Subject: Floor-cleaning robot with a station, for design

Hello,

We sell household appliances and want a robot that vacuums and wet-mops, with a docking station that charges it, empties its dust, and washes and dries its mops. Our buyers are working families in flats of up to 100 m². They want to touch the machine only to change the water, and about once a month for the dust. We plan 100,000 sets a year, as a mid-priced product.

The robot has to pass under furniture with 110 mm of clear height and between chair legs 370 mm apart. It should cross door strips up to 15 mm high and find its way at night with the lights off. It must not fall down stairs. Most floors are hard, with some rugs, and the rugs must not get wet. We want two hours of cleaning on one charge, and at least 8 kPa of suction.

The station stands against a kitchen or hall wall. It may take up 310 mm of width, 380 mm of depth with any ramp, and 400 mm of height. It should hold at least 2 litres of clean water and 1 litre of dust. It plugs into an ordinary continental 230 V socket, draws no more than 700 W, and has to meet IEC 60335 for household appliances. Robot and empty station together should weigh no more than 8 kg, so that one person can carry the box home.

We are a plastics moulder with our own assembly line. We have no paint shop, so visible surfaces must be right as they leave the tool. The line has no time for fitting or adjusting by hand.

Please send us a proposal.

Regards,
Purchasing and product planning

The designer's answer:

## What the flat and the socket ask for

The robot works on hard floor, in corners and over door strips. The station sees three loads: up to 2.3 L of water (23 N) in each tank, 0.2 bar of vacuum while it empties the robot, and mains voltage below water.

Two hours is the hardest target. Four 18650 cells hold 14.4 V × 3.2 Ah = 46 Wh, so the robot may average 23 W. A 10 kPa fan takes 55 W at full power. Two hours of that alone is 110 Wh, or ten cells. The four cells drawn allow full suction only in bursts, and the rest of the robot takes about 30 W, to be measured, and alone empties them in 92 min. The pack must grow to eight, in two layers under a raised main board: 92 Wh or 46 W over two hours, which leaves the fan 16 W, or 10 × (16/55)^(2/3) = 4.4 kPa. That adds 0.2 kg and doubles the charging time; the fit has to be worked out, as the battery well's roof would rise to 55.5 mm, which leaves 5.5 mm under the lidar for the board and its sockets, and the well's corner would touch the roller's motor.

## Choosing the layout

| Question | Taken | Weighed against it | Why that loses |
|---|---|---|---|
| Finding the way | Lidar turret | Camera only | Needs light; the turret's 16 mm above the deck fits under 110 mm |
| Mopping | Two turning pads | Fixed cloth | Cannot rub itself clean on the station's ribs |
| Mop drive | Lying motor and worm | Standing motor on spur gears | 31 mm motor on an 18 mm case reaches 63 mm up; the air ducts overhead start at about 42 mm |
| Water tanks | Above the parking bay | Beside it | 2 L over 350 × 225 mm is 25 mm thick; 261 + 2 × 25 is over 310 mm before any walls |
| Station's dust | 1.3 L bag | Open bin | Dust escapes when it is emptied |

The robot is 330 mm across and 96 mm high. Caster and battery lie in front, roller and wheels on the middle line, then the bin, with fan and mops at the rear. The pads are 118 mm across. Their outer edges lie 164.7 mm from the robot's centre, just past the 163.6 mm shell, so they wipe to the edge. Between them a 2 mm strip stays unwiped.

## Keeping grip while the mops press

Each wheel sits on a trailing arm, which is also its gear case. A spring of about 8 N, 28 mm above the pivot, acts on the 57 mm arm. That gives 8.2 × 28/57 = 4 N at the tyre, and about 4.8 N with the arm's own weight. Stiffer springs would lift this light robot off its mops. Driving forward helps: the pivot is 35 mm above the floor, so 35/57 = 0.61 of the pull is added to the wheel's load. Backing takes that share away: at friction 0.6 the two tyres keep 4.2 N to climb the ramp and press the contacts; whether that parks the robot has to be worked out.

| Axis | Torque needed | Rated torque given |
|---|---|---|
| Wheel | 0.26 N m, when the tyre slips at friction 0.8 | 0.33 N m, 60:1, 0.3 m/s |
| Roller | 1.8 N × 20.3 mm × 0.8 = 0.03 N m on hard floor | 0.055 N m, 6.7:1, 1,200 rpm |
| Mop | 3.2 N × 39 mm × 0.8 = 0.10 N m | 0.15 N m, 40:1, 150 rpm |
| Side brush | Bristle drag, to be measured | 0.05 N m, 31:1 |

A wheel's peak of 1.1 N m twists the axle's 5 mm hub seat to 16 × 1,100/(π × 5³) = 45 MPa, low for stainless steel. A mop's peak of 0.5 N m pushes its worm with 0.5/0.014 = 36 N, which a steel pin at the shaft's tip takes.

The roller unit floats on pivots, and its own weight holds the fins on the floor. The mops slide on four keys and can rise 6 mm. The ramp's crest is 4.6 mm high, so they ride over it without a lifting motor.

## Emptying at 0.2 bar

The front panel closes the bag chamber, whose mouth is 202 × 107 mm. The vacuum pushes on it with 0.02 N/mm² × 21,600 mm² = 430 N. A plain 2.4 mm wall, taken as a strip over 107 mm, would bend about 13 mm. Eight ribs 23 mm apart bring the stress to about 12 MPa; ABS yields at about 40 MPa. The suction also pulls the panel on to its foam seal, so magnets are enough to hold it.

## Water above mains

Tanks on top save width but put water over live parts. Collars 3 mm high surround the hose holes in the deck, a closed hood covers board and power supply, and the base has drains. Tower, frame, chamber, motor housing and hood are flame-retardant ABS. The dock motor is double insulated.

## Pieces and how they are made

Moulding suits the volume and the customer's own shop. It asks for draft on the walls, ribs instead of thick sections, and gates on hidden faces. White parts are coloured in the material.

| Pieces | Material | Process |
|---|---|---|
| Chassis, shells, ducts, tanks and their lids | ABS, flame-retardant round the mains | Injection moulding |
| Wheel hubs, caster, mop and side brush cases | PA6 | Injection moulding |
| Bumper, turret guard | PC-ABS | Injection moulding |
| Wheel gear cases and covers | PA6-GF30 | Injection moulding |
| Gears | Acetal, PA6 | Injection moulding |
| Tyres, side brush; roller sleeve | TPU; TPE | Moulded over hub, tufts and tube |
| Worms | Brass C360 | Turned from bar |
| Wheel axles, caster stem | Stainless steel 304 | Headed from wire |
| Roller tube | Aluminium 6063-T6 | Sawn extrusion |
| Charging plates; contact leaves | Brass C260; phosphor bronze | Stamped, nickel plated |
| Motor mounts | EPDM | Rubber moulding |
| Gaskets, pads | Foam, felt | Die cut |

Bought complete: motors, fans, lidar, camera and line lasers, battery, pumps, power supply, sensors, dust bag, bushes and pins.

## Leads and hoses

In the robot each module has its own lead to the main board, except the line lasers, which hang on the camera, and the rear cliff sensors, which hang on the homing sensor. Leads from the rear run under the deck and pass between bin well and wheel housings, clear of the swinging arms. Those to the top shell and the tower are long enough to plug in while the cover is held aside. Silicone hoses, 4 × 7 mm, sit on barbed nipples; outside the tanks, spring clips hold them.

## Assembly and service

1. Geared modules are built and greased on the bench.
2. Caster, roller unit, wheel arms and mop drives go into the chassis, then sensors, ducts, bin well, fan and main board.
3. The top shell is plugged in and screwed on; battery, bottom cover and bumper follow.
4. The station grows upward from its base: dryer, pumps, bay wall, frame, bag chamber, board and power supply, hood, tower, tanks.

Nothing needs adjusting. Without a tool the user lifts out bin and tanks, pulls off the mops, unclips the roller guard and changes the bag. The wash tray slides out with its dirt.

## Checked against the brief

| Target | Verdict |
|---|---|
| Under 110 mm, between legs 370 mm apart | Met: 96 and 330 mm; the side brush's soft bristles reach further and bend |
| 100 m² | Speed suffices: 0.136 m × 0.3 m/s covers it in 41 min without turns or overlap; to be tested |
| Two hours | Missed at full suction, where the fan alone empties the pack in 50 min, and by the estimate above at low suction too; the eight cells are to be tested at 4.4 kPa. To hold your 8 kPa throughout takes 2 × (30 + 55 × 0.8^1.5) = 139 Wh, about twelve cells: do you need that? |
| 8 kPa | Met at the fan, 10 kPa; at the roller to be tested |
| 15 mm strips | Missed at a square 15 mm edge; otherwise marginal, and to be tested: the caster's 42° nose needs about 10 N of push; the tyres give 9 N at friction 0.6 and 15 N at 0.8. The nose has no room to grow in its well, so the controller takes strips at a run: 3 kg at 0.3 m/s bring 0.14 J, and 10 N over the nose's 8 mm takes 0.08 J, a little more with the larger pack. Then the roller guard catches a square edge, as its 4.5 mm clearance, 3.3 mm float and the tyres' 6 mm of climb make only 14 mm; it needs a raked front |
| Darkness, stairs | Lidar, and six cliff sensors that stop the wheels: four in the front half, and two on one foot at the rear edge, between the pads, as with the front four alone nothing would look down when the robot backs toward stairs; to be tested. Backing toward an edge more than about 53° off square, a wheel gets there first, so the robot must back only over floor it has just crossed, or get an eye behind each wheel |
| Dry rugs | Missed while the pads are on: no drive lifts them, so the robot must avoid rugs or the user removes the pads. It needs a rug sensor and a lifting motor for each spindle, as the fan stands between them, and the dust duct over the right one must make room; whether 6 mm clears the pile has to be tested. The model that follows has neither these parts nor the raked roller guard nor the eight-cell pack yet, and must not be released without them |
| Station 310 × 380 × 400 mm | Met: 276 × 335 × 357 mm, over the flared ramp and the cord grip; the parked robot stands out 140 mm beyond the ramp |
| 2 L water, 1 L dust | Met: 2.3 L and 1.3 L |
| Mops washed and dried | To be tested; the drying air is not heated |
| 700 W, 230 V | To be tested: 650 W for the suction motor, plus about 45 W if charging, pumps and drying fan all ran with it, would leave almost no margin, so the station's controller lets pumps and drying fan wait until the motor stops; with charging alone it is about 680 W |
| IEC 60335 | To be tested, spills first |
| 8 kg | To be weighed: 3 + 4 kg by estimate, 7.2 kg with the larger pack, and the lifting motors for the pads come on top |
| Hands needed only for water and monthly dust | Missed: hair on the roller and dirt in the wash tray need clearing too; the bag's month is to be tested. Would you accept these two jobs, or pay for a roller and tray that clean themselves? |
| No paint, no adjusting | Colour met, in the plastics, and no part needs adjusting. Sink marks over the front panel's ribs (1.4 mm on a 2.4 mm wall) and the line's time for wheel springs and hoses, which go on by hand, have to be worked out |
| Mid price | Not costed: moulds and bought parts have to be quoted for 100,000 sets a year |

Other points:
- The robot carries no water, so the pads dry out between visits to the station; the area one wetting covers has to be tested, and may call for a tank on board.
- The waste tank reports full at about 2.0 L, before a full clean tank is used up, so the clean tank needs a fill mark at 2 L.
- The tank lids swing back over the wall side, so tanks are lifted off to be opened fully.
- Some steep mould shut-offs, and square inside corners in a few mouldings, remain to be settled with the toolmaker.

design.py (build123d, millimetres) builds the pieces and their assembly, and ends with product, the parts list, where each made piece names the folder of its shop programs. Its other words: bodies: what moves as one, the first standing still; joins: how the copies of a body hold; joints: a tree, each at 0 in the pose drawn; stops: copies that meet at the end of a range; couples: gears, screws, belts and cables; followers: pushed along until they touch; springs: their two ends; cables: drawn only; order: each copy with the way it comes from, and how far; show: about six seconds of the product at work; bends: pressed aside as the other moves; limbs: a latch, tab or flap that bends as part of its piece; carries: the load of its use; yearly: how many are made in a year; spec: the ratings, loads, sizes and flows of such a product; drives: what moves each axis. Part 1 of 5:

FILE: design.py
"""Robot vacuum and mop with a lidar turret, and its emptying and washing dock. The robot faces -y."""
from functools import cache
from math import acos, asin, atan2, cos, degrees, hypot, radians, sin, sqrt, tan

from build123d import *


# Mouldings and screws
WALL, THIN = 2, 1.8
DRAFT, DEEP_DRAFT, SEAT_DRAFT, SHUT_DRAFT = 1, 0.6, 0.52, 4  # the last where the mould's halves shut on each other
INSIDE_R, OUTSIDE_R, ROOT_R = 0.5, 1.5, 0.3  # in walls: of a corner inside and outside, and of a rib's root
SCREW, SMALL_SCREW = 2.9, 2.2  # thread-forming screws for plastics
PILOT = {SCREW: 2.25, SMALL_SCREW: 1.7}
CLEARANCE = {SCREW: 3.2, SMALL_SCREW: 2.5}
BOSS = {SCREW: 6.2, SMALL_SCREW: 5}
MAGNET_D, MAGNET_H = 6, 2
KNURL = 0.05  # the ridges of knurls and grooved pins stand 0.05 over size; they are drawn smooth
LATCH_W, LATCH_LEG, LATCH_T, LATCH_BAR = 12.4, 2.2, 1.5, 2.6  # loop latches of the roller guard and the bin cover
SIDES = (1, -1)  # the robot's left, then its right

# Robot: outside
LIP_R, LIP_Z, LIP_TOP = 165, 23.3, 28.5
SKIN_R, SKIN_LEAN, SKIN_WALL = 163.6, 0.047, 2.2  # radius at the lip, and how it leans in
RIM_Z, RIM_INNER_R, RIM_INNER_Z = 77.6, 147, 79
DECK_R, DECK_Z, DECK_T, SEAM = 141, 80, 2.2, 0.5
BUMPER_END, SHELL_END, BUMPER_TRAVEL = -2, 3, 4
TURRET = (0, -60)
TURRET_R, TURRET_TOP, TURRET_EAVE, TURRET_RING_R, TURRET_DISC_R, TURRET_POST = 33, 96, 87.5, 40.3, 29.5, 4
BUTTON_Y, BUTTON_PITCH, STRIP_W, STRIP_L = -115, 15.5, 46, 14
SENSOR_Z, BEZEL_W, BEZEL_H, BEZEL_R, BEZEL_SUNK = 50, 116, 28, 7, 2.7
WINDOW_W, WINDOW_H, WINDOW_T, LASER_X = 64, 23, 1.2, 39
UNDER, BEVEL_R, BEVEL_Z, BOWL_R = 12, 144, 17, 152
CASTER_Y, CASTER_TRAIL, CASTER_R = -127, 3.5, 9.5
BRUSH = (-101, -91)
BRUSH_ARMS, BRUSH_ARM_R, BRUSH_ANGLE, TUFT_SWEEP, TUFT_L = 3, 33, -46, 46, 45
CLIFF_R, CLIFF_ANGLES = 145, (-152, -109, -71, -28)

# Robot: chassis and covers
FLOOR, BOWL_TOP, TAB_Z = UNDER + WALL, 28, 25.5
RIB_R, RIB_ANGLES = 136.5, (82, 90, 112, 140, 152)  # from the front
SUBDECK_Z, SUBDECK_TOP = 73.2, 75.2
SHELL_SCREWS, SHELL_SEAT = [(s * x, y) for x, y in ((29, -115), (137, -38), (110, 92)) for s in SIDES], 62
COVER_SCREWS = [(s * x, y) for x, y in ((46, -91), (62, -38)) for s in SIDES]
DECK_SCREWS = [(s * x, y) for x, y in ((42, -127), (100, -85)) for s in SIDES]
DECK_SEAT, SCOOP_W, SCOOP_L = 68, 30, 10
LID_MAGNETS = [(s * x, y) for x, y in ((60, -45), (112, 58)) for s in SIDES]
LIP_SCREW_R, LIP_SCREW_ANGLES = 159.6, (-156, -118, -62, -24)
BUMPER_SPRING_X, BUMPER_SPRING_Z, BUMPER_SPRING_Y, BUMPER_SPRING_L = 78, 68, -135.5, 18
VANE_X, VANE_Z, SLOT_SENSOR_SCREW_Y = 96, 65, -96
TURRET_SCREW_R, TURRET_ANGLES = 35.5, (30, 150, 270)
BATTERY_X, BATTERY_Y0, BATTERY_Y1, BATTERY_ROOF = 38.5, -104, -35, 34
BATTERY_HATCH = (-22, 22, -82, -42)  # two fingers reach the plug through it
BOARD_X, BOARD_Y0, BOARD_Y1, BOARD_Z, BOARD_T = 74, -97, -45, 51, 1.6
BOARD_SCREWS = [(s * x, y) for x, y in ((67, -80), (30, -51)) for s in SIDES]
SOCKETS = {"battery": (10, -50), "left wheel": (70, -63), "right wheel": (-70, -63), "left mop": (69, -49), "right mop": (-69, -49), "fan": (56, -49), "charge": (-57, -49), "roller": (42, -49),
           "lidar": (-45, -49), "left sensors": (60, -93), "right sensors": (-60, -93), "speaker": (45, -93), "side brush": (-45, -93), "left bumper": (35, -93), "right bumper": (-35, -93),
           "camera": (20, -93), "keys": (-20, -93), "homing": (55, -86)}
KEY_SOCKET = (-13, -107.5)
KEY_BOARD_Z, KEY_BOARD_SCREWS = 65, [(s * 8, -122.5) for s in SIDES]
CARRIER_Y, CARRIER_SEAT, CARRIER_SCREWS, BEZEL_SCREW_X = -140, 38, [(s * 26, -131) for s in SIDES], 51
CLIFF_SCREW_R, CLIFF_SEAT, REAR_CLIFF_SCREW = 137, 22, (0, 143.4)  # the last stands clear of the fan duct's gasket
CASTER_THRUST, CASTER_TOWER = 29, 40
CASTER_NOSE_Y, CASTER_NOSE_Z, CASTER_RAKE = -7, 5, 42
SPEAKER, SPEAKER_D = (93, -94), 24
CONTACT_X, CONTACT_W, CONTACT_T, CONTACT_R, CONTACT_SEAT, CONTACT_TOP, CONTACT_SCREW_R = 22, 15, 0.46, 158.8, 36, 64, 153.5
HOMING_W, HOMING_Z, HOMING_SCREW = 24, 33, (0, CONTACT_SCREW_R)
PORT_X0, PORT_X1, PORT_Z0, PORT_Z1 = 55, 95, 44, 61
DUST_PORT = (7 - PORT_X1, -PORT_X0 - 7, PORT_Z0 - 0.5, PORT_Z1 - 6)  # inside the lip of the dock's seal

# Motors: 370 can with M2.5 holes 17 apart and a 2 mm shaft; flat 280 can
MOTOR_D, MOTOR_L, MOTOR_BOSS, MOTOR_HOLES, SHAFT_D, SHAFT_L = 24.4, 31, 6.2, 17, 2, 12
FLAT_MOTOR_W, FLAT_MOTOR_H, FLAT_MOTOR_L, FLAT_SHAFT_L = 24.2, 18.3, 30.5, 25

# Spur stages as module, pinion teeth, wheel teeth
STAGE_1, STAGE_2, WHEEL_STAGE, BRUSH_STAGE = (0.5, 12, 52), (0.6, 13, 47), (0.8, 12, 46), (0.8, 12, 24)
ROLLER_STAGE_1, ROLLER_STAGE_2 = (0.5, 12, 60), (0.8, 21, 28)
SHIFT, BACKLASH, GEAR_PIN = 0.35, 0.14, 2
LAYER_1, LAYER_2, LAYER_3, TRAIN_TOP = 2.6, 6.2, 10.6, 16  # from the motor's face


def centres(stage):
    return stage[0] * (stage[1] + stage[2]) / 2


PIN_A = centres(STAGE_1)
PIN_B = PIN_A + centres(STAGE_2)

# Wheel modules
WHEEL_R, WHEEL_W, HUB_R, TREAD_BLOCKS, AXLE_D, HUB_SEAT_D = 35, 17, 31, 20, 6, 5
ARM_L, ARM_X, ARM_DROP = PIN_B + centres(WHEEL_STAGE), 90, 26
ARM_NOSE_R, ARM_TAIL_R, ARM_SPLIT, ARM_T, COLLAR_R, TRUNNION_R = 15.5, 21.8, 14.4, 18.4, 14.5, 4
ARM_SHOULDER_D, ARM_SHOULDER_H = 12, 0.9
ARM_SCREWS = [(22, 20.4), (22, -20.4), (ARM_L + 24, 0)]
WHEEL_SEAT, LUG_H, LUG_T, ANCHOR_Y = 19.2, 28, 3, 24
SPRING_X, SPRING_Z = ARM_X + ARM_SPLIT - LUG_T / 2, WHEEL_R + LUG_H
BUSH_D, BUSH_L = 9, 6
HOOD = [(86.8, -76), (111.4, -76), (111.4, -45), (129.8, -45), (129.8, 39), (86.8, 39)]
HOOD_TOP, HOOD_WALL, HOOD_SCREWS = 72.7, 1.7, [(132.2, 18), (104, 41.4), (118, -47.4)]
DROP_SWITCH, DROP_SWITCH_PEGS, DROP_SWITCH_H, DROP_FINGER, DROP_PRESS = (100.5, -71), 6.5, 5.8, (2, -19.3), 0.8

# Roller unit
ROLLER_Z, ROLLER_R, ROLLER_X0, ROLLER_X1, ROLLER_TUBE, ROLLER_HEX, ROLLER_FINS = 20.3, 20.3, -73.8, 65.5, 18, 14, 6
TUNNEL_X0, TUNNEL_X1, TUNNEL_Y, TUNNEL_RIM, TUNNEL_TOP = -85, 70, 24, 15, 43.5
THROAT_X, THROAT_Y0, THROAT_Y1, THROAT_TOP = 33, 7, 21.5, 59
FLOAT_PIVOT, FLOAT_ARM_X, FLOAT_ANGLE, FLOAT_STOP_Y, PIVOT_GRIP = (-78, 18.5), 48, 3.5, -25.5, 6.2
FLOAT_SINK = degrees(atan2(TUNNEL_RIM - FLOOR, FLOAT_STOP_Y - FLOAT_PIVOT[0]))  # the roller can drop 1.5 below the floor
ROLLER_BEARING, ROLLER_BEARING_Z = (12, 21, 5), -3  # 6801
CAP_X, CAP_SCREW_PITCH, CAP_SEAT = 54, 12, 20.2
GUARD_Z, GUARD_LEAN, GUARD_LATCH_X, GUARD_LATCH_Z, GUARD_LUG_H = 4.5, 3, (-62, 34), 8.1, 2
ROLLER_PIN = centres(ROLLER_STAGE_1)
ROLLER_TRAIN, ROLLER_TRAIN_ANGLE, ROLLER_CASE_T = ROLLER_PIN + centres(ROLLER_STAGE_2), 131, 12.2
ROLLER_CASE_SCREWS = [(ROLLER_PIN, s * 20) for s in SIDES]

# Side brush drive
BRUSH_TRAIN, BRUSH_TRAIN_ANGLE, BRUSH_MOTOR_Z, BRUSH_CASE_T = PIN_B + centres(BRUSH_STAGE), 155, 35.8, 18
BRUSH_CASE_SCREWS = [(-17.5, 0), (BRUSH_TRAIN + 16.3, 0)]

# Mop drives
MOP_X, MOP_Y, MOP_R, PAD_T, MOP_RISE, MOP_SINK = 60, 87, 59, 3, 6, 1.5
WORM_MODULE, WORM_D, WORM_L, WORM_TEETH, WORM_Z = 0.7, 8.4, 13, 40, 26
WORM_Y = (WORM_D + WORM_MODULE * WORM_TEETH) / 2
MOP_MOTOR_X, MOP_LID_Z, MOP_JOURNAL, MOP_HEX, MOP_STEM = 15, 35.4, 20, 8, 5.1
MOP_KEY_R, MOP_KEY_W, THRUST_PIN = 8.3, 2.4, (MOP_MOTOR_X - FLAT_SHAFT_L - GEAR_PIN / 2 - 0.05, WORM_Y)
MOP_SPRING_Z, MOP_WEB_Z, MOP_STEM_TOP, MOP_MAGNET_Z = 18.7, 29.7, 33, 15
MOP_SCREWS, MOP_EAR_Z = [(-8, 29.4), (41, 0.3)], 33.4

# Bin and air path
WELL_X, WELL_Y0, WELL_Y1, WELL_Z, NOSE_X, NOSE_Y, NOSE_Z = 83.5, 25.9, 68.5, 22, 50, -2.5, 49.35
WELL_SCREWS = [(s * 60, 46) for s in SIDES]
BIN_Z, BIN_TOP, BIN_GAP, BIN_ENDS, BIN_LATCH_Y, BIN_LATCH_L = 26.4, 73.4, 0.7, 1.75, 46.5, 9.4
THROAT_SEAL_T, BIN_GASKET_T, FOAM_SQUEEZE, BIN_BACK_GAP, FLAP_T = 7, 3, 0.3, 2.2, 1.5
FILTER_X, FILTER_T, FILTER_H, FILTER_WINDOW, DUST_WINDOW = 38, 12, 42, (-31, 31, 35, 65), (-69, -45, 47, 60.5)
GASKET_SHEET, THIN_GASKET, FAN_GASKET_T, PORT_GASKET_T, PORT_SEAT = 3, 2, 1, 4, 1.2
INLET_FLAP_X, INLET_FLAP_Z, INLET_HINGE_Z, INLET_FLAP_T, INLET_OPEN, PICK_UP_Z = 54, 55, 68.4, 0.5, 80, 39
FLAP_LAP, FLAP_ROOT, FLAP_ROOM, FLAP_SUNK = 1.5, 6, 2.5, 1
FAN, FAN_R, FAN_Z, FAN_TOP, FAN_INLET = (0, 112), 32, 42, 66, 30
FAN_SCREWS, NOZZLE = [(-30, 90), (30, 90), (-30, 132)], (124, 142, 46, 62)

# Dock: outside
DOCK = (41, 247)
DOCK_W, DOCK_CORNER, DOCK_WALL = 261, 28, 2.4
DOCK_D = 225
BAY_TOP, PANEL_TOP, INDICATOR_Z, TANK_Z, TANK_TOP, TANK_LID_Z, DOCK_TOP = 88, 205.5, 211, 230, 332, 334, 357
PANEL_WRAP, PILLAR_Y, BAY_R, BAY_CENTRE = 17, 47, 168, -71
BAY_PORT_Z0, BAY_PORT_Z1, PORT_FRAME, BAY_CONTACT_Z = 42, 67, 6, 59
COLUMN_X, COLUMN_Y, COLUMN_TOP, COUPLING = 39, 164, 291, (22, 196)
O_RING_Z = COLUMN_TOP + 8
FLOAT_POST, FLOAT_CAP_SEAT, FLOAT_CAP_D = (109, 150), 8, 18.8
FLOAT_CAP_Z = {1: 292, -1: 322}
FINGER_SLOT, HANDLE_Y, HANDLE_W, HANDLE_FOOT = 14, 102, 22, 297

# Dock: inside
BASE_UNDER, BASE_FLOOR, BASE_TOP, KERB_X, KERB_FLARE = 0.6, 2.4, 11, 127.7, 7.5
RAMP_TOE, RAMP_CREST, CREST_Z, BRIM_Z, TRACK_X, TRACK_Z = -96, -43.5, 4.6, 10, 104, 2.5  # the crest is lower than the mops can rise
TRAY_FLOOR, TRAY_TOP, TROUGH_TOP, TROUGH_W, TROUGH_FORK, SUMP, SUMP_Z = 3.8, 5.4, 7, 6, 58, (-28, 28, 88, 120), 1.9
FEET = [(s * x, y) for x, y in ((80, -55), (112, 104), (110, 200)) for s in SIDES]
DRAINS = [(s * x, y) for x, y in ((20, 210), (100, 140)) for s in SIDES]
FRAME_TOP = BAY_TOP + 2.6
FRAME_SCREWS = [(s * x, y) for x, y in ((115, 82), (117, 168)) for s in SIDES]
TOWER_SCREWS, TOWER_SEAT = [(s * x, y) for x, y in ((118.5, 40), (118, 120)) for s in SIDES], 195
LINER_SCREWS, LINER_SEAT = [(s * 101, 76) for s in SIDES], 15
LEAF_W, LEAF_Y, LEAF_FOOT, LEAF_SCREW_Z, LEAF_REACH, LEAF_FACE, LEAF_TAIL, LEAF_TRAVEL = 9, 105.5, 25, 29, 21, 13, 12, 3.2
BEACON_W, BEACON_H, BEACON_Y, BEACON_Z = 22, 8, 99.2, 39
DRYER_FAN, DRYER_TOP, DRYER_SCREWS = (0, 147), 22, [(-20, 127), (20, 167)]
WASH_TUBE, WASTE_TUBE, BASIN_PROBE, WASH_TUBE_Z, OVERFLOW_Z = (0, 111), (-14, 113), (14, 113), 9.5, 6
HOSE_D, NIPPLE_D, NIPPLE_L, NIPPLE_BORE = 7, 5.2, 10, 3.1  # for silicone hose 4 x 7
PUMPS, PUMP_EAR, PUMP_SEAT = [(s * 60, 197) for s in SIDES], 18, 12
CHAMBER_X, CHAMBER_Y0, CHAMBER_Y1, CHAMBER_Z0, CHAMBER_Z1 = 101, 9.1, 108, 93.2, 200
CHAMBER_WALL, CHAMBER_RIBS, CHAMBER_RIB_H, SPIGOT_Y, MOTOR_FILTER = 2.2, [23 * (k - 3.5) for k in range(8)], 8, 14, (57, 61)
CHAMBER_SCREWS, CHAMBER_SEAT = [(s * 106, y) for y in (62, 98) for s in SIDES], 99
PANEL_MAGNETS, DOOR_MAGNET, PANEL_SEAL_Y = [(s * 108, z) for z in (108, 186) for s in SIDES], (-108, 147), 7
BLOWER, BLOWER_BOX, BLOWER_END, BLOWER_FLATS, BLOWER_LEADS = (42, 146), 94, 212, 20, (15, 203)
BLOWER_SCREWS = [(BLOWER[0] + s * 49.5, BLOWER[1] + t * 22) for s in SIDES for t in SIDES]
SLEEVE = (56, 73, 146, 186)
RISER_X, RISER_W, RISER_Y0, RISER_Y1, BAG_Z, BAG_INLET = -75, 44, 112, 140, 165, 32
RISER_SCREWS = [(RISER_X + s * 12, 125) for s in SIDES]
DOCK_BOARD, DOCK_BOARD_Z = (-116, -43.5, 145.5, 206), CHAMBER_SEAT
DOCK_BOARD_SCREWS = [(x, y) for x in (-111, -48) for y in (150, 201)]
DOCK_SOCKETS = {"tower": (-95, 150), "chamber": (-77.5, 150), "beacon": (-65, 150), "basin": (-103, 157), "wash pump": (-112, 158.5), "waste pump": (-112, 166), "fan": (-112, 173.5),
                "supply out": (-48, 160), "contacts": (-48, 170), "mains": (-104, 190), "supply in": (-81, 190), "motor": (-50, 190)}
SUPPLY, SUPPLY_EAR, SUPPLY_TOP = (-28, 160.5), 45, CHAMBER_SEAT + 36
MAINS_COVER = [(-122.6, 142.6), (-46.5, 142.6), (-46.5, 108.8), (-11, 108.8), (-11, 212.5), (-50, 212.5), (-50, 219.5), (-122.6, 219.5)]
MAINS_COVER_TOP, MAINS_COVER_SCREWS = 153, [(-117, 138.4), (-32, 216.8)]
CORD_X, CORD_D, COLUMN_SCREWS = -95, 5, [(0, 176), (0, 210)]
HINGE_Y, HINGE_Z, HINGE_X, KNUCKLE, LID_OPEN = 227.8, 333, (36, 89), 6, 182
STRAINER, VENT, TANK_MAGNET = (60, 120), (65, 205), (76, 138)
REED_OFFSET = 6  # a tank's magnet stands over one blade of its reed, off the dead zone in the middle
PROBE_REACH, HANDLE_SHOULDER, HANDLE_TOP = {1: 16, -1: 88}, 327.5, 349  # the clean tank's reed lies low, the waste tank's high
DECK_RIBS_X, DECK_RIBS_Y = (-90, -45, 45, 90), (56, 110, 164)
TANK_GATE, GATE_DISH_D, GATE_DISH_H = (62, 90), 14, 0.9
PLUG, PLUG_R = (-10, 275), 18.2


# Sketches


def rect(x0, x1, y0, y1, r=0):
    with BuildSketch() as sketch:
        with Locations(((x0 + x1) / 2, (y0 + y1) / 2)):
            if r:
                RectangleRounded(abs(x1 - x0), abs(y1 - y0), r)
            else:
                Rectangle(abs(x1 - x0), abs(y1 - y0))
    return sketch.sketch


def centred(x, y, w, h, r=0):
    return rect(x - w / 2, x + w / 2, y - h / 2, y + h / 2, r)


def discs(d, *points):
    with BuildSketch() as sketch:
        with Locations(*(points or [(0, 0)])):
            Circle(d / 2)
    return sketch.sketch


def hexagon(across):
    with BuildSketch() as sketch:
        RegularPolygon(across / 2, 6, major_radius=False)
    return sketch.sketch


def outline(points, r=0):
    """A polygon, rounded by one radius or by one for each corner."""
    with BuildSketch() as sketch:
        Polygon(*points, align=None)
        for point, radius in zip(points, r if isinstance(r, tuple) else [r] * len(points)):
            if radius:
                fillet(sketch.vertices().sort_by_distance((*point, 0))[0], radius)
    return sketch.sketch


def shrunk(sketch, by):
    with BuildSketch() as inner:
        add(sketch)
        offset(amount=-by, kind=Kind.INTERSECTION)
    return inner.sketch


def belt(*circles):
    """The outline round a row of circles (x, radius) on the X axis."""
    turns = [degrees(acos((r0 - r1) / (x1 - x0))) for (x0, r0), (x1, r1) in zip(circles, circles[1:])]
    with BuildSketch() as sketch:
        with BuildLine():
            for k, (x, r) in enumerate(circles):
                start, end = (turns[k] if k < len(turns) else -turns[-1]), (turns[k - 1] if k else 360 - turns[0])
                CenterArc((x, 0), r, start, end - start)
                if 0 < k < len(turns):
                    CenterArc((x, 0), r, -end, end - start)
            for (x0, r0), (x1, r1), turn in zip(circles, circles[1:], turns):
                for s in SIDES:
                    Line(polar(r0, s * turn, (x0, 0)), polar(r1, s * turn, (x1, 0)))
        make_face()
    return sketch.sketch


def teeth(module, count, shift=0, meets=0, backlash=BACKLASH, relief=0):
    """An involute gear with a tooth on +X, or with a gap toward the angle that it meets its pinion at. The flanks on the side of relief are set back by that angle."""
    pitch, pressure = module * count / 2, radians(20)
    base, tip, root = pitch * cos(pressure), pitch + module * (0.95 + shift), pitch - module * (1.25 - shift)
    start = max(base, root)

    def flank(r, s):
        roll = acos(min(base / r, 1))
        return s * (90 / count + degrees((2 * shift * tan(pressure) - backlash / 2) / count + tan(pressure) - pressure - tan(roll) + roll) - max(s * relief, 0))

    edges = []
    for k in range(count):
        at = 360 * k / count + (meets + 180 / count if meets else 0)
        for s in SIDES:
            edges.append(Edge.make_three_point_arc(*(polar(r, at + flank(r, s)) for r in (start, (start + tip) / 2, tip))))
            if root < start:
                edges.append(Edge.make_line(polar(root, at + flank(start, s)), polar(start, at + flank(start, s))))
        edges.append(Edge.make_line(polar(tip, at + flank(tip, -1)), polar(tip, at + flank(tip, 1))))
        edges.append(Edge.make_line(polar(root, at + flank(start, 1)), polar(root, at + 360 / count + flank(start, -1))))
    return Face(Wire(edges))


def pinion(stage, shift=SHIFT):
    return teeth(stage[0], stage[1], shift)


def wheel(stage, shift=SHIFT):
    return teeth(stage[0], stage[2], -shift, meets=180)


def polar(r, angle, about=(0, 0)):
    return about[0] + r * cos(radians(angle)), about[1] + r * sin(radians(angle))


def slope(length, draft=DRAFT):
    return length * tan(radians(draft))


def spots(place, points):
    """Points of a placed sketch, in the product's coordinates."""
    return [tuple((place * Pos(*point)).position) for point in points]


# Features. A sketch's two coordinates are x, y along "z"; x, z along "y"; y, z along "x".


def prism(sketches, start, end, draft=DRAFT, along="z"):
    """Solids from start to end, which narrow toward the end by the draft."""
    plane, way = {"z": (Plane.XY, 1), "y": (Plane.XZ, -1), "x": (Plane.YZ, 1)}[along]
    solids = []
    for face in [f for sketch in (sketches if isinstance(sketches, list) else [sketches]) for f in sketch.faces()]:
        solid = Solid.extrude(face, (0, 0, way * (end - start)))
        if draft:
            sides = [f for f in solid.faces() if abs(f.normal_at().Z) < 0.5]
            solid = solid.draft(sides, Plane((0, 0, 0), z_dir=(0, 0, way * (end - start))), draft)
        solids.append(solid.moved(plane.offset(way * start).location))
    return solids


def rounded(body, end, r, axis=Axis.Z):
    """A solid with the edges of its low (0) or high (-1) end rounded."""
    return body.fillet(r, body.edges().group_by(axis)[end])


def corner_of(body, edge):
    """Whether two faces of a body meet at an angle in this edge."""
    normals = [face.normal_at(edge @ 0.5) for face in body.faces() if edge in face.edges()]
    return normals[0].get_angle(normals[-1]) > 20


def inside_corner(body, edge):
    spot = edge @ 0.5
    first, second = [face.normal_at(spot) for face in body.faces() if edge in face.edges()]
    return first.get_angle(second) > 20 and body.is_inside(spot + (first - second) * 0.05)


def roots(part, r, level, sketch, along="z"):
    """Rounds the edges at a level that lie within a sketch."""
    axis, across = {"z": (Axis.Z, lambda p: (p.X, p.Y)), "y": (Axis.Y, lambda p: (p.X, p.Z))}[along]
    flat_edges = [e for e in part.edges().filter_by_position(axis, level - 0.01, level + 0.01) if abs((e @ 0 - e @ 0.4).dot(axis.direction)) < 0.01]
    fillet([e for e in flat_edges if any(face.is_inside(across(e @ 0.5)) for face in sketch.faces())], r)


def pad(*sizes, **words):
    add(prism(*sizes, **words))


def pocket(*sizes, **words):
    add(prism(*sizes, **words), mode=Mode.SUBTRACT)


def cut(solids):
    add(solids, mode=Mode.SUBTRACT)


def bore(d, points, start, end, along="z"):
    return prism(discs(d, *points), start, end, 0, along)


def turned(profile, r=0):
    """A solid revolved about Z from points (radius, z)."""
    return Solid.revolve(Plane.XZ * outline(profile, r).face(), 360, Axis.Z).rotate(Axis.Z, 93)


def bosses(points, root, tip, size=SCREW, along="z"):
    """Short screw bosses, with the pilot down to the root."""
    pad(discs(BOSS[size] + 2 * slope(abs(tip - root)), *points), root, tip, along=along)
    cut(bore(PILOT[size], points, tip, root, along))


def blind_bosses(points, face, end, size=SCREW, along="z"):
    """Bosses that a screw enters at a piece's rim."""
    pad(discs(BOSS[size] + 0.3, *points), face, end, along=along)
    cut(bore(PILOT[size], points, face, end + (1.3 if end < face else -1.3), along))


def posts(points, under, tip, d=8, draft=DRAFT):
    """Tall screw posts on a floor, cored from its underside."""
    root = d + 2 * slope(tip - under, draft)
    pad(discs(root, *points), under + 1, tip, draft)
    pocket(discs(root - 3.4, *points), under - 1, tip - 10.5, draft)
    cut(bore(PILOT[SCREW], points, tip, tip - 9))


def tab(x, z, width, root, tip, screw_y):
    """A lug drawn along Y, which is one wall thick at its screw."""
    pad(centred(x, z + WALL / 2, width, WALL + 2 * slope(abs(screw_y - root), SEAT_DRAFT)), root, tip, SEAT_DRAFT, "y")


def wells(points, mouth, seat, d=7, size=SCREW, wall=THIN):
    """Cups sunk from a face to a seat, with a screw's hole in the bottom; d is the room at the bottom."""
    way, top = (1 if seat > mouth else -1), d + 2 * slope(abs(seat - mouth))
    pad(discs(top + 2 * wall, *points), mouth + way, seat)
    pocket(discs(top, *points), mouth - way / 2, seat - way * wall)
    cut(bore(CLEARANCE[size], points, seat, seat - way * 2 * wall))


def latch_window(reach, inside):
    return prism(rect(LATCH_LEG - LATCH_W / 2, LATCH_W / 2 - LATCH_LEG, -inside, 7), -2, reach, DEEP_DRAFT)[0]


def loop_latch(reach):
    """Two legs that bend, and across them a bar with a lead-in, which catches behind a lug. It stands on the origin, with its inner face on y = 0."""
    top = reach + LATCH_BAR
    lean = slope(top, DEEP_DRAFT)
    side = outline([(0, 0), (LATCH_T, 0), (LATCH_T - lean, top), (LATCH_T - lean - 0.5, top), (lean, reach + 0.7)])
    return (prism(side, -LATCH_W, LATCH_W, 0, "x")[0] & prism(centred(0, 0, LATCH_W, 6), 0, top, DEEP_DRAFT)[0]) - latch_window(reach, 1)


def nipple():
    """A hose nipple with a barb, which strips from its mould; it stands on the origin."""
    r = NIPPLE_D / 2
    return turned([(0, 0), (r + 0.05, 0), (r - 0.02, NIPPLE_L - 3.6), (r + 0.2, NIPPLE_L - 3.4), (r - 0.1, NIPPLE_L), (0, NIPPLE_L)])


def squeezed(thickness):
    return thickness * (1 - FOAM_SQUEEZE)


def handed(part, side, plane=Plane.YZ):
    if side > 0:
        return part
    with BuildPart() as other:
        add(part)
        mirror(about=plane, mode=Mode.REPLACE)
    return other.part


# Where the modules stand

ARM_PLACE = {s: Plane((s * ARM_X, -ARM_L, WHEEL_R), x_dir=(0, 1, 0), z_dir=(s, 0, 0)).location for s in SIDES}
BRUSH_PLACE = Plane((*polar(-BRUSH_TRAIN, BRUSH_TRAIN_ANGLE, BRUSH), BRUSH_MOTOR_Z), x_dir=polar(1, BRUSH_TRAIN_ANGLE), z_dir=(0, 0, -1)).location
ROLLER_MOTOR = polar(ROLLER_TRAIN, ROLLER_TRAIN_ANGLE, (0, ROLLER_Z))
ROLLER_PLACE = Plane((TUNNEL_X1, *ROLLER_MOTOR), x_dir=(0, *polar(-1, ROLLER_TRAIN_ANGLE)), z_dir=(1, 0, 0)).location
MOP_PLACE = {s: Pos(s * MOP_X, MOP_Y) * Rot(0, 0, -90 + s * 45) for s in SIDES}
CONTACT_ANGLES = [90 - s * degrees(asin(CONTACT_X / CONTACT_R)) for s in SIDES]
CONTACT_SCREWS = [polar(CONTACT_SCREW_R, a) for a in CONTACT_ANGLES]
LIP_SCREWS = [polar(LIP_SCREW_R, a) for a in LIP_SCREW_ANGLES]
CLIFF_SCREWS = [polar(CLIFF_SCREW_R, a) for a in CLIFF_ANGLES] + [REAR_CLIFF_SCREW]
TURRET_SCREWS = [polar(TURRET_SCREW_R, a, TURRET) for a in TURRET_ANGLES]
SLOT_SENSOR_SCREWS = [(s * VANE_X, SLOT_SENSOR_SCREW_Y) for s in SIDES]
CAP_SCREWS = [(s * CAP_X, FLOAT_PIVOT[0] + t * CAP_SCREW_PITCH / 2) for s in SIDES for t in SIDES]
GUARD_LATCHES = [Plane((x, s * (TUNNEL_Y + 1), GUARD_LATCH_Z), x_dir=(s, 0, 0), z_dir=(0, 0, 1)).location for s in SIDES for x in GUARD_LATCH_X]  # the rear two, then the front two
ALL_HOOD_SCREWS = [(s * x, y) for s in SIDES for x, y in HOOD_SCREWS]
BRUSH_POSTS = [p[:2] for p in spots(BRUSH_PLACE, BRUSH_CASE_SCREWS)]
MOP_POSTS = [p[:2] for s in SIDES for p in spots(MOP_PLACE[s], [(x, s * y) for x, y in MOP_SCREWS])]
ROLLER_CASE_HOLES = [p[1:] for p in spots(ROLLER_PLACE, ROLLER_CASE_SCREWS)]
ROLLER_LOW_SCREW = min(ROLLER_CASE_HOLES)
MOTOR_SCREWS = [(0, s * MOTOR_HOLES / 2) for s in SIDES]
PUMP_SCREWS = [(x, y + s * PUMP_EAR) for x, y in PUMPS for s in SIDES]
SUPPLY_SCREWS = [(SUPPLY[0], SUPPLY[1] + s * SUPPLY_EAR) for s in SIDES]
ORIGIN = [(0, 0)]


# Robot: body


def skin_r(z):
    return SKIN_R - SKIN_LEAN * (z - LIP_Z)


def skin(depth=0):
    """The leaning side of the robot, at a depth under its surface."""
    return turned([(0, 15), (skin_r(15) - depth, 15), (skin_r(85) - depth, 85), (0, 85)])


def rim_body(foot, inner_r, inner_z, wall=0):
    """Side and sloping rim, as the bumper and the top shell share them."""
    top = RIM_Z - wall
    return turned([(0, foot), (skin_r(foot) - wall, foot), (skin_r(top) - wall, top), (inner_r, inner_z - wall), (0, inner_z - wall)], (0, 0, 0.8 if wall else 2.5, 0, 0))


def bin_plan(inset=0, rear=0, ends=0):
    x, nose, y0, y1, front = WELL_X - inset - ends, NOSE_X - inset, WELL_Y0 + inset, WELL_Y1 - inset - rear, NOSE_Y + inset
    out, into = max(7 - inset, 1.5), 2 + inset
    return outline([(-nose, front), (nose, front), (nose, y0), (x, y0), (x, y1), (-x, y1), (-x, y0), (-nose, y0)], (out, out, into, out, out, out, out, into))


def arm_stop_y():
    """The edge of the floor that the arm's underside meets when the wheel has dropped."""
    lean = asin((ARM_TAIL_R - ARM_NOSE_R) / ARM_L) + radians(ARM_DROP)
    return ((WHEEL_R - FLOOR) * cos(lean) - ARM_NOSE_R) / sin(lean) - ARM_L


def rear_cliff_eyes(grow=0):
    """The two rear cliff sensors, or with some growth their windows, between the mop pads."""
    return [rect(s * (4 - grow), s * (17 + grow), CLIFF_R - 3 - grow, CLIFF_R + 3 + grow, 1) for s in SIDES]


def bowl_room():
    return turned([(0, FLOOR), (BEVEL_R - 0.6, FLOOR), (BOWL_R - WALL, BEVEL_Z + 1.1), (BOWL_R - WALL + 0.2, BOWL_TOP + 1), (0, BOWL_TOP + 1)], (0, 0, INSIDE_R * WALL, 0, 0))


@cache
def make_chassis():
    caster, axle_y, r, hood_x = [(0, CASTER_Y)], -ARM_L, INSIDE_R * WALL, max(x for x, _ in HOOD) - HOOD_WALL
    with BuildPart() as part:
        add(turned([(0, UNDER), (BEVEL_R, UNDER), (BOWL_R, BEVEL_Z), (BOWL_R + 0.2, BOWL_TOP), (0, BOWL_TOP)]))
        # Rear ledge, and the tabs that the bumper's lip slides under
        pad(discs(2 * (skin_r(BOWL_TOP) - SKIN_WALL - 0.3)) & rect(-LIP_R, LIP_R, SHELL_END + 2.6, LIP_R), BOWL_TOP, TAB_Z)
        roots(part, r, TAB_Z, discs(2 * BOWL_R + 2))
        pad([rect(s * 149, s * 158.6, -22, -10, 0.5) for s in SIDES] + [Rot(0, 0, a) * rect(149, 157.8, -6, 6, 1) for a in (-135, -45)], BOWL_TOP, TAB_Z)
        cut(bowl_room())
        # Ribs between floor and wall
        gusset = prism(outline([(RIB_R, FLOOR - 1), (BEVEL_R - 1, FLOOR - 1), (BOWL_R - 1, BEVEL_Z + 1), (BOWL_R - 1, TAB_Z), (BEVEL_R, TAB_Z), (RIB_R, FLOOR + 2)]), -0.6, 0.6, 0, "y")[0]
        add([gusset.rotate(Axis.Z, s * a - 90) & prism(Rot(0, 0, s * a - 90) * rect(RIB_R - 1, BOWL_R, -0.6, 0.6), FLOOR - 1, BOWL_TOP, DEEP_DRAFT)[0] for a in RIB_ANGLES for s in SIDES])
        # Battery and caster wells, open below
        bay = rect(-BATTERY_X, BATTERY_X, BATTERY_Y0, BATTERY_Y1, 2)
        add(rounded(prism(shrunk(bay, -WALL), UNDER + 1, BATTERY_ROOF + WALL)[0], -1, OUTSIDE_R * WALL))
        roots(part, r, FLOOR, shrunk(bay, -2 * WALL))
        with Locations(*caster):
            add(turned([(0, UNDER + 1), (19.3, UNDER + 1), (19.1, 26), (7.3, 26), (7.2, 31.8), (4.3, 31.8), (4.1, CASTER_TOWER), (0, CASTER_TOWER)], (0, 0, OUTSIDE_R * WALL, r, 0, 0, 0, 0)))
            cut(turned([(0, UNDER - 1), (17.4, UNDER - 1), (17.1, 24), (5.3, 24), (5.2, CASTER_THRUST + 0.8), (0, CASTER_THRUST + 0.8)], (0, 0, r, r, 0, 0)))
        pocket(discs(4.4, *caster), CASTER_THRUST, CASTER_TOWER + 1, 0.5)
        cut(rounded(prism(bay, UNDER, BATTERY_ROOF)[0], -1, r))
        pocket(rect(*BATTERY_HATCH, 5), BATTERY_ROOF - 1, BATTERY_ROOF + 3)
        # Saddles of the wheel arms
        pad([rect(s * 85.4, s * 88.6, axle_y - COLLAR_R, axle_y + COLLAR_R) for s in SIDES], FLOOR, 28)
        pad([rect(s * 109.4, s * 112.6, axle_y - TRUNNION_R, axle_y + TRUNNION_R) for s in SIDES], FLOOR, 32)
        for s in SIDES:
            cut(bore(2 * COLLAR_R + 0.4, [(axle_y, WHEEL_R)], s * 84, s * 90, "x") + bore(2 * TRUNNION_R + 0.3, [(axle_y, WHEEL_R)], s * 108, s * 114, "x"))
        # Saddles of the roller's arms
        pad([centred(s * CAP_X, FLOAT_PIVOT[0], 8.4, 9) for s in SIDES], FLOOR, CAP_SEAT)
        bosses(CAP_SCREWS, FLOOR, CAP_SEAT, SMALL_SCREW)
        for s in SIDES:
            pocket(slot_up(*FLOAT_PIVOT, 1.58, CAP_SEAT + 1), s * (CAP_X - 5), s * (CAP_X + 5), 0, "x")
        # Posts and bosses
        wells(SHELL_SCREWS, UNDER, SHELL_SEAT, 6.6, wall=1.6)
        posts(BOARD_SCREWS[:2], UNDER, BOARD_Z, 7)
        posts(BOARD_SCREWS[2:], BATTERY_ROOF, BOARD_Z, 7)
        posts(CARRIER_SCREWS, UNDER, CARRIER_SEAT, 7)
        posts(FAN_SCREWS, UNDER, FAN_Z - WALL, 7)
        posts(BRUSH_POSTS, UNDER, BRUSH_MOTOR_Z - 2 * THIN, 6)
        posts(MOP_POSTS, UNDER, MOP_EAR_Z, 6)
        bosses(WELL_SCREWS, FLOOR - 0.5, WELL_Z)
        bosses(CLIFF_SCREWS, FLOOR, CLIFF_SEAT, SMALL_SCREW)
        bosses(CONTACT_SCREWS + [HOMING_SCREW], BOWL_TOP, CONTACT_SEAT, SMALL_SCREW)
        blind_bosses(COVER_SCREWS, UNDER, 22)
        pad(discs(2.04, *[(s * DROP_SWITCH[0] + t * DROP_SWITCH_PEGS / 2, DROP_SWITCH[1]) for s in SIDES for t in SIDES]), FLOOR, FLOOR + DROP_SWITCH_H - 1, SEAT_DRAFT)
        pad(discs(SPEAKER_D + 3.4, SPEAKER), FLOOR, 18)
        pocket(discs(SPEAKER_D + 0.3, SPEAKER), 18, FLOOR)
        # Openings in the floor
        latches = [rect(x - LATCH_W / 2 - 2.5, x + LATCH_W / 2 + 2.5, -TUNNEL_Y - 6.5, TUNNEL_Y + 4.5, 1) for x in GUARD_LATCH_X]
        openings = [rect(TUNNEL_X0 - 1, 86.2, FLOAT_STOP_Y, TUNNEL_Y + 2, 1) + latches + rect(60, 86.2, -32, 0, 1), discs(11.8, BRUSH)]
        openings += [outline([(s * x, y) for x, y in ((89.2, arm_stop_y()), (109.2, arm_stop_y()), (109.2, -43), (hood_x, -43), (hood_x, 37), (89.2, 37))]) for s in SIDES]
        openings += [discs(2 * MOP_KEY_R + 1, *[(s * MOP_X, MOP_Y) for s in SIDES]), discs(CLEARANCE[SCREW], *ALL_HOOD_SCREWS), discs(2, SPEAKER, *[polar(6, 60 * k, SPEAKER) for k in range(6)])]
        pocket(openings, UNDER, FLOOR, 0)
        # Windows of the cliff sensors
        pocket([Rot(0, 0, a) * centred(CLIFF_R, 0, 7, 21, 1) for a in CLIFF_ANGLES] + rear_cliff_eyes(0.5), UNDER - 1, 19)
    return part.part


@cache
def make_bottom_cover():
    with BuildPart() as part:
        pad((discs(2 * 139) & rect(-80, 80, -150, -32.5, 4)) - discs(44, (0, CASTER_Y)) - centred(0, -145, 40, 30), UNDER, UNDER - THIN, 20)
        cut(bore(CLEARANCE[SCREW], COVER_SCREWS, UNDER, UNDER - THIN))
    return part.part


def shell_body(wall=0):
    """The top shell's outside, or with a wall the room under it: an inner skirt in front, the outer side at the rear."""
    foot = LIP_Z - wall
    rear = rim_body(foot, DECK_R, DECK_Z - 0.5, wall and SKIN_WALL) & prism(rect(-200, 200, SHELL_END + wall, 200), foot, 90, DEEP_DRAFT)[0]
    skirt = prism(discs(2 * (BOWL_R + 0.4 - wall)), BOWL_TOP - wall, SUBDECK_TOP - wall, DEEP_DRAFT)[0]
    return rear + skirt


def rear_windows():
    dust = rect(*DUST_PORT, 2)
    grille = [rect(PORT_X0, PORT_X1, z, z + 4.4, 1) for z in (PORT_Z0, PORT_Z0 + 6.3, PORT_Z1 - 4.4)]
    contacts = [rect(s * CONTACT_X - 6.5, s * CONTACT_X + 6.5, PORT_Z0, CONTACT_TOP - 1, 1.5) for s in SIDES]
    eyes = prism(centred(0, HOMING_Z + 0.5, HOMING_W - 2, 5, 2), 175, 156, 0, "y")
    return prism([dust, *grille], 175, 121, 0, "y") + [p - bore(2 * CONTACT_R, ORIGIN, 0, DECK_Z)[0] for p in prism(contacts, 175, 150, 0, "y")] + eyes


def front_windows():
    seats = prism(discs(7.2, *[(s * BUMPER_SPRING_X, BUMPER_SPRING_Z) for s in SIDES]), -138, BUMPER_SPRING_Y + BUMPER_SPRING_L, DRAFT, "y")
    return seats + prism([centred(s * VANE_X, VANE_Z, 4, 7, 1) for s in SIDES], -138, -111, 0, "y")


def sensor_notch():
    return prism(centred(0, -150, BEZEL_W + 8.5, 32), LIP_Z, SENSOR_Z + BEZEL_H / 2 + 2, SHUT_DRAFT)


@cache
def make_top_shell():
    with BuildPart() as part:
        add(shell_body())
        cut(shell_body(WALL))
        pocket(discs(2 * BOWL_R + 1.4), LIP_Z - 1, BOWL_TOP)
        pad(discs(2 * DECK_R + 5.6) & rect(-200, 200, SHELL_END + 1, 200), DECK_Z - 1.5, SUBDECK_Z)
        bosses(SHELL_SCREWS[:4], SUBDECK_Z, SHELL_SEAT)
        pad(discs(6.8, *SHELL_SCREWS[4:]), DECK_Z - 2, SHELL_SEAT)
        cut(bore(PILOT[SCREW], SHELL_SCREWS[4:], SHELL_SEAT, SUBDECK_Z))
        pad(centred(0, DECK_R, SCOOP_W + 2 * WALL, 2 * (SCOOP_L + WALL), 8), RIM_Z, SUBDECK_Z)  # under the finger scoop
        pocket(discs(2 * DECK_R + 1.4) + centred(0, DECK_R, SCOOP_W, 2 * SCOOP_L, 6), DECK_Z + 1, SUBDECK_TOP)
        # Pads under the bumper's rim, seats of its springs, and the sensor's notch
        pad([Rot(0, 0, a) * centred(150, 0, 2, 8) for a in (-170, -125, -55, -10)], SUBDECK_TOP, SUBDECK_TOP + 0.7)
        add([p & shell_body(1) for p in prism([centred(s * BUMPER_SPRING_X, -125.7, 10.6, 20) for s in SIDES], SUBDECK_Z, BUMPER_SPRING_Z - 5.2)])
        add(prism(rect(-22, 22, -12, 40), 0.75 * PORT_GASKET_T, 10, 0)[0].moved(PORT_GASKET_PLACE) & shell_body(1))  # flat seat of the dust duct's gasket
        cut(front_windows() + rear_windows())
        # Ribs that back the charging plates
        back, low = CONTACT_R - CONTACT_T - 0.05, PORT_Z0 + 2
        rib = prism(outline([(back - 8, RIM_Z - 1), (back, RIM_Z - 1), (back - 0.3, low + 3), (back - 1.5, low), (back - 4, low)]), -6, 6, 0, "y")[0]
        add([(rib & p).rotate(Axis.Z, a) for p in prism([centred(back - 4, s * 3.5, 12, 1.5) for s in SIDES], RIM_Z - 1, low, SEAT_DRAFT) for a in CONTACT_ANGLES])
        cut(sensor_notch())
        # Fixings and openings under the deck
        wells(DECK_SCREWS + TURRET_SCREWS, SUBDECK_TOP, DECK_SEAT, 5.5, SMALL_SCREW, 1.6)
        bosses(KEY_BOARD_SCREWS, SUBDECK_Z, KEY_BOARD_Z + BOARD_T, SMALL_SCREW)
        bosses(SLOT_SENSOR_SCREWS, SUBDECK_Z + 0.4, DECK_SEAT, SMALL_SCREW)
        pad(discs(MAGNET_D + 3.4, *LID_MAGNETS), SUBDECK_Z, SUBDECK_Z - 1.4)
        cut(bore(MAGNET_D + 0.1, LID_MAGNETS, SUBDECK_TOP, SUBDECK_TOP - MAGNET_H))
        pocket([discs(60.4, TURRET), bin_plan(THIN), discs(5, *[(k * BUTTON_PITCH, BUTTON_Y) for k in (-1, 0, 1)])], SUBDECK_TOP, SUBDECK_Z, 0)
    return part.part


def deck_skin(y0, y1):
    return prism(rect(-150, 150, y0, y1), SUBDECK_TOP, DECK_Z + 1)


def deck_plate(y0, y1):
    """A part of the round deck with its skirt, cut round the turret."""
    under = DECK_Z - DECK_T
    add(turned([(0, under), (DECK_R - 1.7, under), (DECK_R - 1.6, SUBDECK_TOP), (DECK_R, SUBDECK_TOP), (DECK_R - 0.1, DECK_Z), (0, DECK_Z)], (0, 0, 0, 0, 0.8, 0)))
    add(deck_skin(y0, y1), mode=Mode.INTERSECT)
    pocket(discs(2 * TURRET_RING_R + 1, TURRET), DECK_Z, under, 0)


@cache
def make_front_deck():
    with BuildPart() as part:
        deck_plate(-150, TURRET[1] - SEAM / 2)
        pocket(centred(0, BUTTON_Y, STRIP_W + 0.5, STRIP_L + 0.5, 5.25), DECK_Z, DECK_Z - DECK_T, 0)
        bosses(DECK_SCREWS, DECK_Z - DECK_T, DECK_SEAT + 1.6, SMALL_SCREW)
    return part.part


@cache
def make_bin_lid():
    under = DECK_Z - DECK_T
    with BuildPart() as part:
        deck_plate(TURRET[1] + SEAM / 2, 150)
        # Ribs, finger notch and magnet cups
        pad([rect(s * 90 - 0.6, s * 90 + 0.6, -52, 98) for s in SIDES] + [rect(-90, 90, 74, 75.2), rect(-90, 90, -11, -9.8)], under, SUBDECK_TOP + 0.2, 0)
        pad([rect(s * 36 - 0.6, s * 36 + 0.6, -10.4, 74.6) for s in SIDES], under, BIN_TOP + THIN, 0)  # these hold the bin on its seal
        pocket(centred(0, DECK_R, SCOOP_W - 4, 8), SUBDECK_TOP, under)
        pad(discs(MAGNET_D + 2.6, *LID_MAGNETS), under, SUBDECK_TOP)
        cut(bore(MAGNET_D + 0.1, LID_MAGNETS, SUBDECK_TOP, SUBDECK_TOP + MAGNET_H))
    return part.part

@cache
def make_button_strip():
    keys = [(k * BUTTON_PITCH, 0) for k in (-1, 0, 1)]
    with BuildPart() as part:
        pad(centred(0, 0, STRIP_W + 3, STRIP_L + 3, 6.5), SUBDECK_TOP, DECK_Z - DECK_T + 0.3)  # squeezed under the deck
        pad(centred(0, 0, STRIP_W, STRIP_L, 5), DECK_Z - DECK_T, DECK_Z)
        pocket(centred(0, 0, STRIP_W - 2.4, STRIP_L - 2.4, 3.8), SUBDECK_TOP, DECK_Z - 1.2)
        pad([centred(x, y, 4, 1.1) + centred(x, y, 1.1, 4) for x, y in keys], DECK_Z - 1.2, KEY_BOARD_Z + BOARD_T + 2.25)  # plungers
    return part.part


def turret_windows():
    """The openings between the three posts: to the left, to the right and to the rear."""
    (x, y), reach, head = polar(TURRET_R - 1, TURRET_ANGLES[0]), TURRET_RING_R + 0.5, bore(2 * TURRET_R - 8, ORIGIN, 0, 99)[0]
    windows = []
    for s in SIDES:
        window = prism(rect(-45, y - TURRET_POST / 2, DECK_Z, TURRET_EAVE + 0.3), s * reach, s * TURRET_POST / 2, SEAT_DRAFT, "x")[0]
        windows.append(window.fillet(2.2, [e for e in window.edges() if e.length > 20 and abs(e.center().X) < reach - 1 and e.center().Y > -40]) - head)
    return windows + [prism(rect(1 - x, x - 1, DECK_Z, TURRET_EAVE + 0.3, 2.2), reach, y + 0.5, SEAT_DRAFT, "y")[0] - head]


@cache
def make_turret_guard():
    ring, r, under = TURRET_RING_R, TURRET_R, DECK_Z - DECK_T
    with BuildPart() as part:
        add(turned([(0, TURRET_TOP - 0.5), (TURRET_DISC_R + 0.1, TURRET_TOP - 0.5), (TURRET_DISC_R + 0.1, TURRET_TOP), (r - 2.4, TURRET_TOP), (r, TURRET_EAVE + 1), (r + 0.1, DECK_Z),
                    (ring - 0.5, DECK_Z), (ring - 0.05, DECK_Z - 0.5), (ring, SUBDECK_TOP), (ring - 1.4, SUBDECK_TOP), (ring - 1.5, under), (r - 2.9, under), (r - 3.05, TURRET_EAVE + 1),
                    (r - 4.3, TURRET_TOP - 2.4), (0, TURRET_TOP - 2.4)]))
        cut(turret_windows())
        bosses([polar(TURRET_SCREW_R, a) for a in TURRET_ANGLES], under, DECK_SEAT + 1.6, SMALL_SCREW)
    return part.part


@cache
def make_turret_disc():
    with BuildPart() as part:
        with BuildSketch():
            Circle(TURRET_DISC_R)
        extrude(amount=CONTACT_T)
    return part.part


def wrapped(w, h, r, depth=None, y=None):
    """A rounded rectangle round the sensor, on the bumper at a depth, or flat at y."""
    def point(x, z):
        return (x, -sqrt((skin_r(SENSOR_Z + z) - depth) ** 2 - x * x) if y is None else y, SENSOR_Z + z)

    corners = [[polar(r, 90 * k + 22.5 * n, (sx * (w / 2 - r), sz * (h / 2 - r))) for n in range(5)] for k, (sx, sz) in enumerate(((1, 1), (-1, 1), (-1, -1), (1, -1)))]
    runs = []
    for corner, after in zip(corners, corners[1:] + corners[:1]):
        (x0, z0), (x1, z1) = corner[-1], after[0]
        runs += [corner, [(x0 + (x1 - x0) * n / 6, z0 + (z1 - z0) * n / 6) for n in range(7)]]
    return Wire([Edge.make_spline([point(*p) for p in run], parameters=[n / (len(run) - 1) for n in range(len(run))]) for run in runs])


def lip_pilots():
    return bore(PILOT[SMALL_SCREW], LIP_SCREWS, LIP_Z + WALL, 31.2)


@cache
def make_bumper():
    foot, w, h = LIP_Z + WALL, BEZEL_W + 2.6, BEZEL_H + 2.2
    with BuildPart() as part:
        add(rim_body(foot, RIM_INNER_R, RIM_INNER_Z))
        cut(rim_body(foot - 1, RIM_INNER_R - 1, RIM_INNER_Z + 0.1, SKIN_WALL))
        cut(bore(2 * RIM_INNER_R, ORIGIN, 70, 85))
        pocket(rect(-170, 170, BUMPER_END, 170), 0, 90, 0)
        # Bevelled opening round the sensor
        cut(Solid.make_loft([wrapped(w - 0.6, h - 0.6, 7.9, y=-135), wrapped(w, h, 8.2, 1.7), wrapped(w + 22, h + 6.5, 8, -0.2), wrapped(w + 23, h + 7.5, 8.5, y=-172)], ruled=True))
        # Screw lugs, spring seats and sensor vanes
        springs = [(s * BUMPER_SPRING_X, BUMPER_SPRING_Z) for s in SIDES]
        inside = [p for x, y in LIP_SCREWS for p in prism(rect(x - 2.8, x + 2.8, foot - 1, 32.7), y - 14, y + 2.3, DEEP_DRAFT, "y")]
        inside += prism(discs(6.3, *springs), -143, BUMPER_SPRING_Y, DRAFT, "y") + prism([centred(s * VANE_X, VANE_Z, 2, 5) for s in SIDES], -131, -107.5, DEEP_DRAFT, "y")
        add([p & skin(1) for p in inside])
        pad(discs(4.4, *springs), BUMPER_SPRING_Y, BUMPER_SPRING_Y + 5, along="y")
        cut(lip_pilots() + bore(2 * LIP_R, ORIGIN, foot, 0))
    return part.part


@cache
def make_bumper_lip():
    seat = LIP_Z + WALL
    with BuildPart() as part:
        add(turned([(0, LIP_Z), (LIP_R - 0.1, LIP_Z), (LIP_R, LIP_TOP), (SKIN_R + 0.05, LIP_TOP), (SKIN_R, seat), (0, seat)], (0, 0.8, 0, 0, 0, 0)))
        pocket(discs(2 * BOWL_R + 1.2, (0, -BUMPER_TRAVEL)), LIP_Z, seat, 0)
        pocket(rect(-170, 170, BUMPER_END, 170), LIP_TOP + 1, LIP_Z - 1)
        # Stops before and behind the chassis's tabs
        pad([rect(s * 155, s * 160, -10, -4) for s in SIDES] + [rect(s * 153.5, s * 157.5, -28 - BUMPER_TRAVEL, -22 - BUMPER_TRAVEL) for s in SIDES], seat, BOWL_TOP, 0)
        cut(bore(CLEARANCE[SMALL_SCREW], LIP_SCREWS, LIP_Z, seat))
    return part.part


@cache
def make_sensor_bezel():
    front, screws = -165, [(s * BEZEL_SCREW_X, SENSOR_Z) for s in SIDES]
    with BuildPart() as part:
        pad(centred(0, SENSOR_Z, BEZEL_W + 0.4, BEZEL_H + 0.4, BEZEL_R), CARRIER_Y, front, along="y")
        add(skin(BEZEL_SUNK), mode=Mode.INTERSECT)
        cut(prism(centred(0, SENSOR_Z, BEZEL_W - 3.2, BEZEL_H - 3.2, BEZEL_R - THIN), CARRIER_Y, front, along="y")[0] & skin(BEZEL_SUNK + 2.4))
        # Rebate of the window
        cut(prism(centred(0, SENSOR_Z, WINDOW_W + 0.2, WINDOW_H + 0.2, 1), front, -150, 0, "y")[0] - skin(BEZEL_SUNK + WINDOW_T))
        pocket(centred(0, SENSOR_Z, WINDOW_W - 4, WINDOW_H - 4, 1), front, -150, 0, "y")
        # Funnels of the line lasers
        for s in SIDES:
            add(Solid.make_loft([(Plane.XZ.offset(-y) * centred(s * LASER_X, SENSOR_Z, w, h)).face().outer_wire() for y, w, h in ((-156, 13.4, 24), (-148.6, 6.4, 11.4))]) & skin(BEZEL_SUNK + 1.5))
            cut(Solid.make_loft([(Plane.XZ.offset(-y) * centred(s * LASER_X, SENSOR_Z, w, h)).face().outer_wire() for y, w, h in ((-157, 13.6, 23.4), (-154.8, 11, 22), (-149.8, 3, 8), (-148, 2.9, 7.9))], ruled=True))
        add([p & skin(BEZEL_SUNK + 1) for p in prism(discs(5.4, *screws), -152, CARRIER_Y, along="y")])
        cut(bore(PILOT[SMALL_SCREW], screws, CARRIER_Y, CARRIER_Y - 7, "y"))
    return part.part


@cache
def make_sensor_window():
    with BuildPart() as part:
        pad(centred(0, SENSOR_Z, WINDOW_W, WINDOW_H, 0.9), -165, -150, 0, "y")
        add(skin(BEZEL_SUNK), mode=Mode.INTERSECT)
        cut(skin(BEZEL_SUNK + WINDOW_T))
    return part.part


def carrier_holes():
    return bore(CLEARANCE[SCREW], CARRIER_SCREWS, CARRIER_SEAT - 0.5, CARRIER_SEAT + WALL + 0.5)


@cache
def make_sensor_carrier():
    back, lasers = CARRIER_Y + WALL, [(s * LASER_X, SENSOR_Z) for s in SIDES]
    with BuildPart() as part:
        pad(centred(0, SENSOR_Z, BEZEL_W, BEZEL_H, BEZEL_R), back, CARRIER_Y, along="y")
        pad([discs(10, *lasers), discs(12, (0, SENSOR_Z))], CARRIER_Y, CARRIER_Y - 5, along="y")
        for x, y in CARRIER_SCREWS:
            tab(x, CARRIER_SEAT, 9, back, back + 11.5, y)
        pocket([discs(6.7, *lasers), discs(8.2, (0, SENSOR_Z))], back, CARRIER_Y - 5, SEAT_DRAFT, "y")
        cut(bore(CLEARANCE[SMALL_SCREW], [(s * BEZEL_SCREW_X, SENSOR_Z) for s in SIDES], back, CARRIER_Y, "y") + carrier_holes())
    return part.part


@cache
def make_charging_plate():
    t, foot = CONTACT_T, CONTACT_SCREW_R - 4
    with BuildPart() as part:
        pad(outline([(foot, CONTACT_SEAT), (CONTACT_R, CONTACT_SEAT), (CONTACT_R, CONTACT_TOP), (CONTACT_R - t, CONTACT_TOP), (CONTACT_R - t, CONTACT_SEAT + t), (foot, CONTACT_SEAT + t)], (0, 3 * t, 0, 0, 2 * t, 0)),
            -CONTACT_W / 2, CONTACT_W / 2, 0, "y")
        cut(bore(CLEARANCE[SMALL_SCREW], [(CONTACT_SCREW_R, 0)], CONTACT_SEAT, CONTACT_SEAT + t))
    return part.part


def bare_board(sizes, holes, size):
    with BuildPart() as part:
        with BuildSketch():
            add(rect(*sizes, 2))
            with Locations(*holes):
                Circle(CLEARANCE[size] / 2, mode=Mode.SUBTRACT)
        extrude(amount=BOARD_T)
    return part.part


MAIN_BOARD, KEY_BOARD = (-BOARD_X, BOARD_X, BOARD_Y0, BOARD_Y1), (-22, 22, -126.5, -104)


def make_main_board():
    return bare_board(MAIN_BOARD, BOARD_SCREWS, SCREW)


def make_button_board():
    return bare_board(KEY_BOARD, KEY_BOARD_SCREWS, SMALL_SCREW)


# Robot: bin and air path


def well_rear(z):
    return WELL_Y1 - slope(SUBDECK_Z - z, DEEP_DRAFT)


def bin_body(inset, rear, top, deep, nose, ends=0):
    """The stepped shape of the bin and of its well: deep behind the roller, with a nose above it."""
    whole = prism(bin_plan(inset, rear, ends), top, deep, DEEP_DRAFT)[0]
    front = WELL_Y0 + inset + slope(top - nose, DEEP_DRAFT)
    return whole - prism(outline([(-20, nose), (front, nose), (front + slope(nose, DEEP_DRAFT), 0), (-20, 0)]), -90, 90, 0, "x")[0]
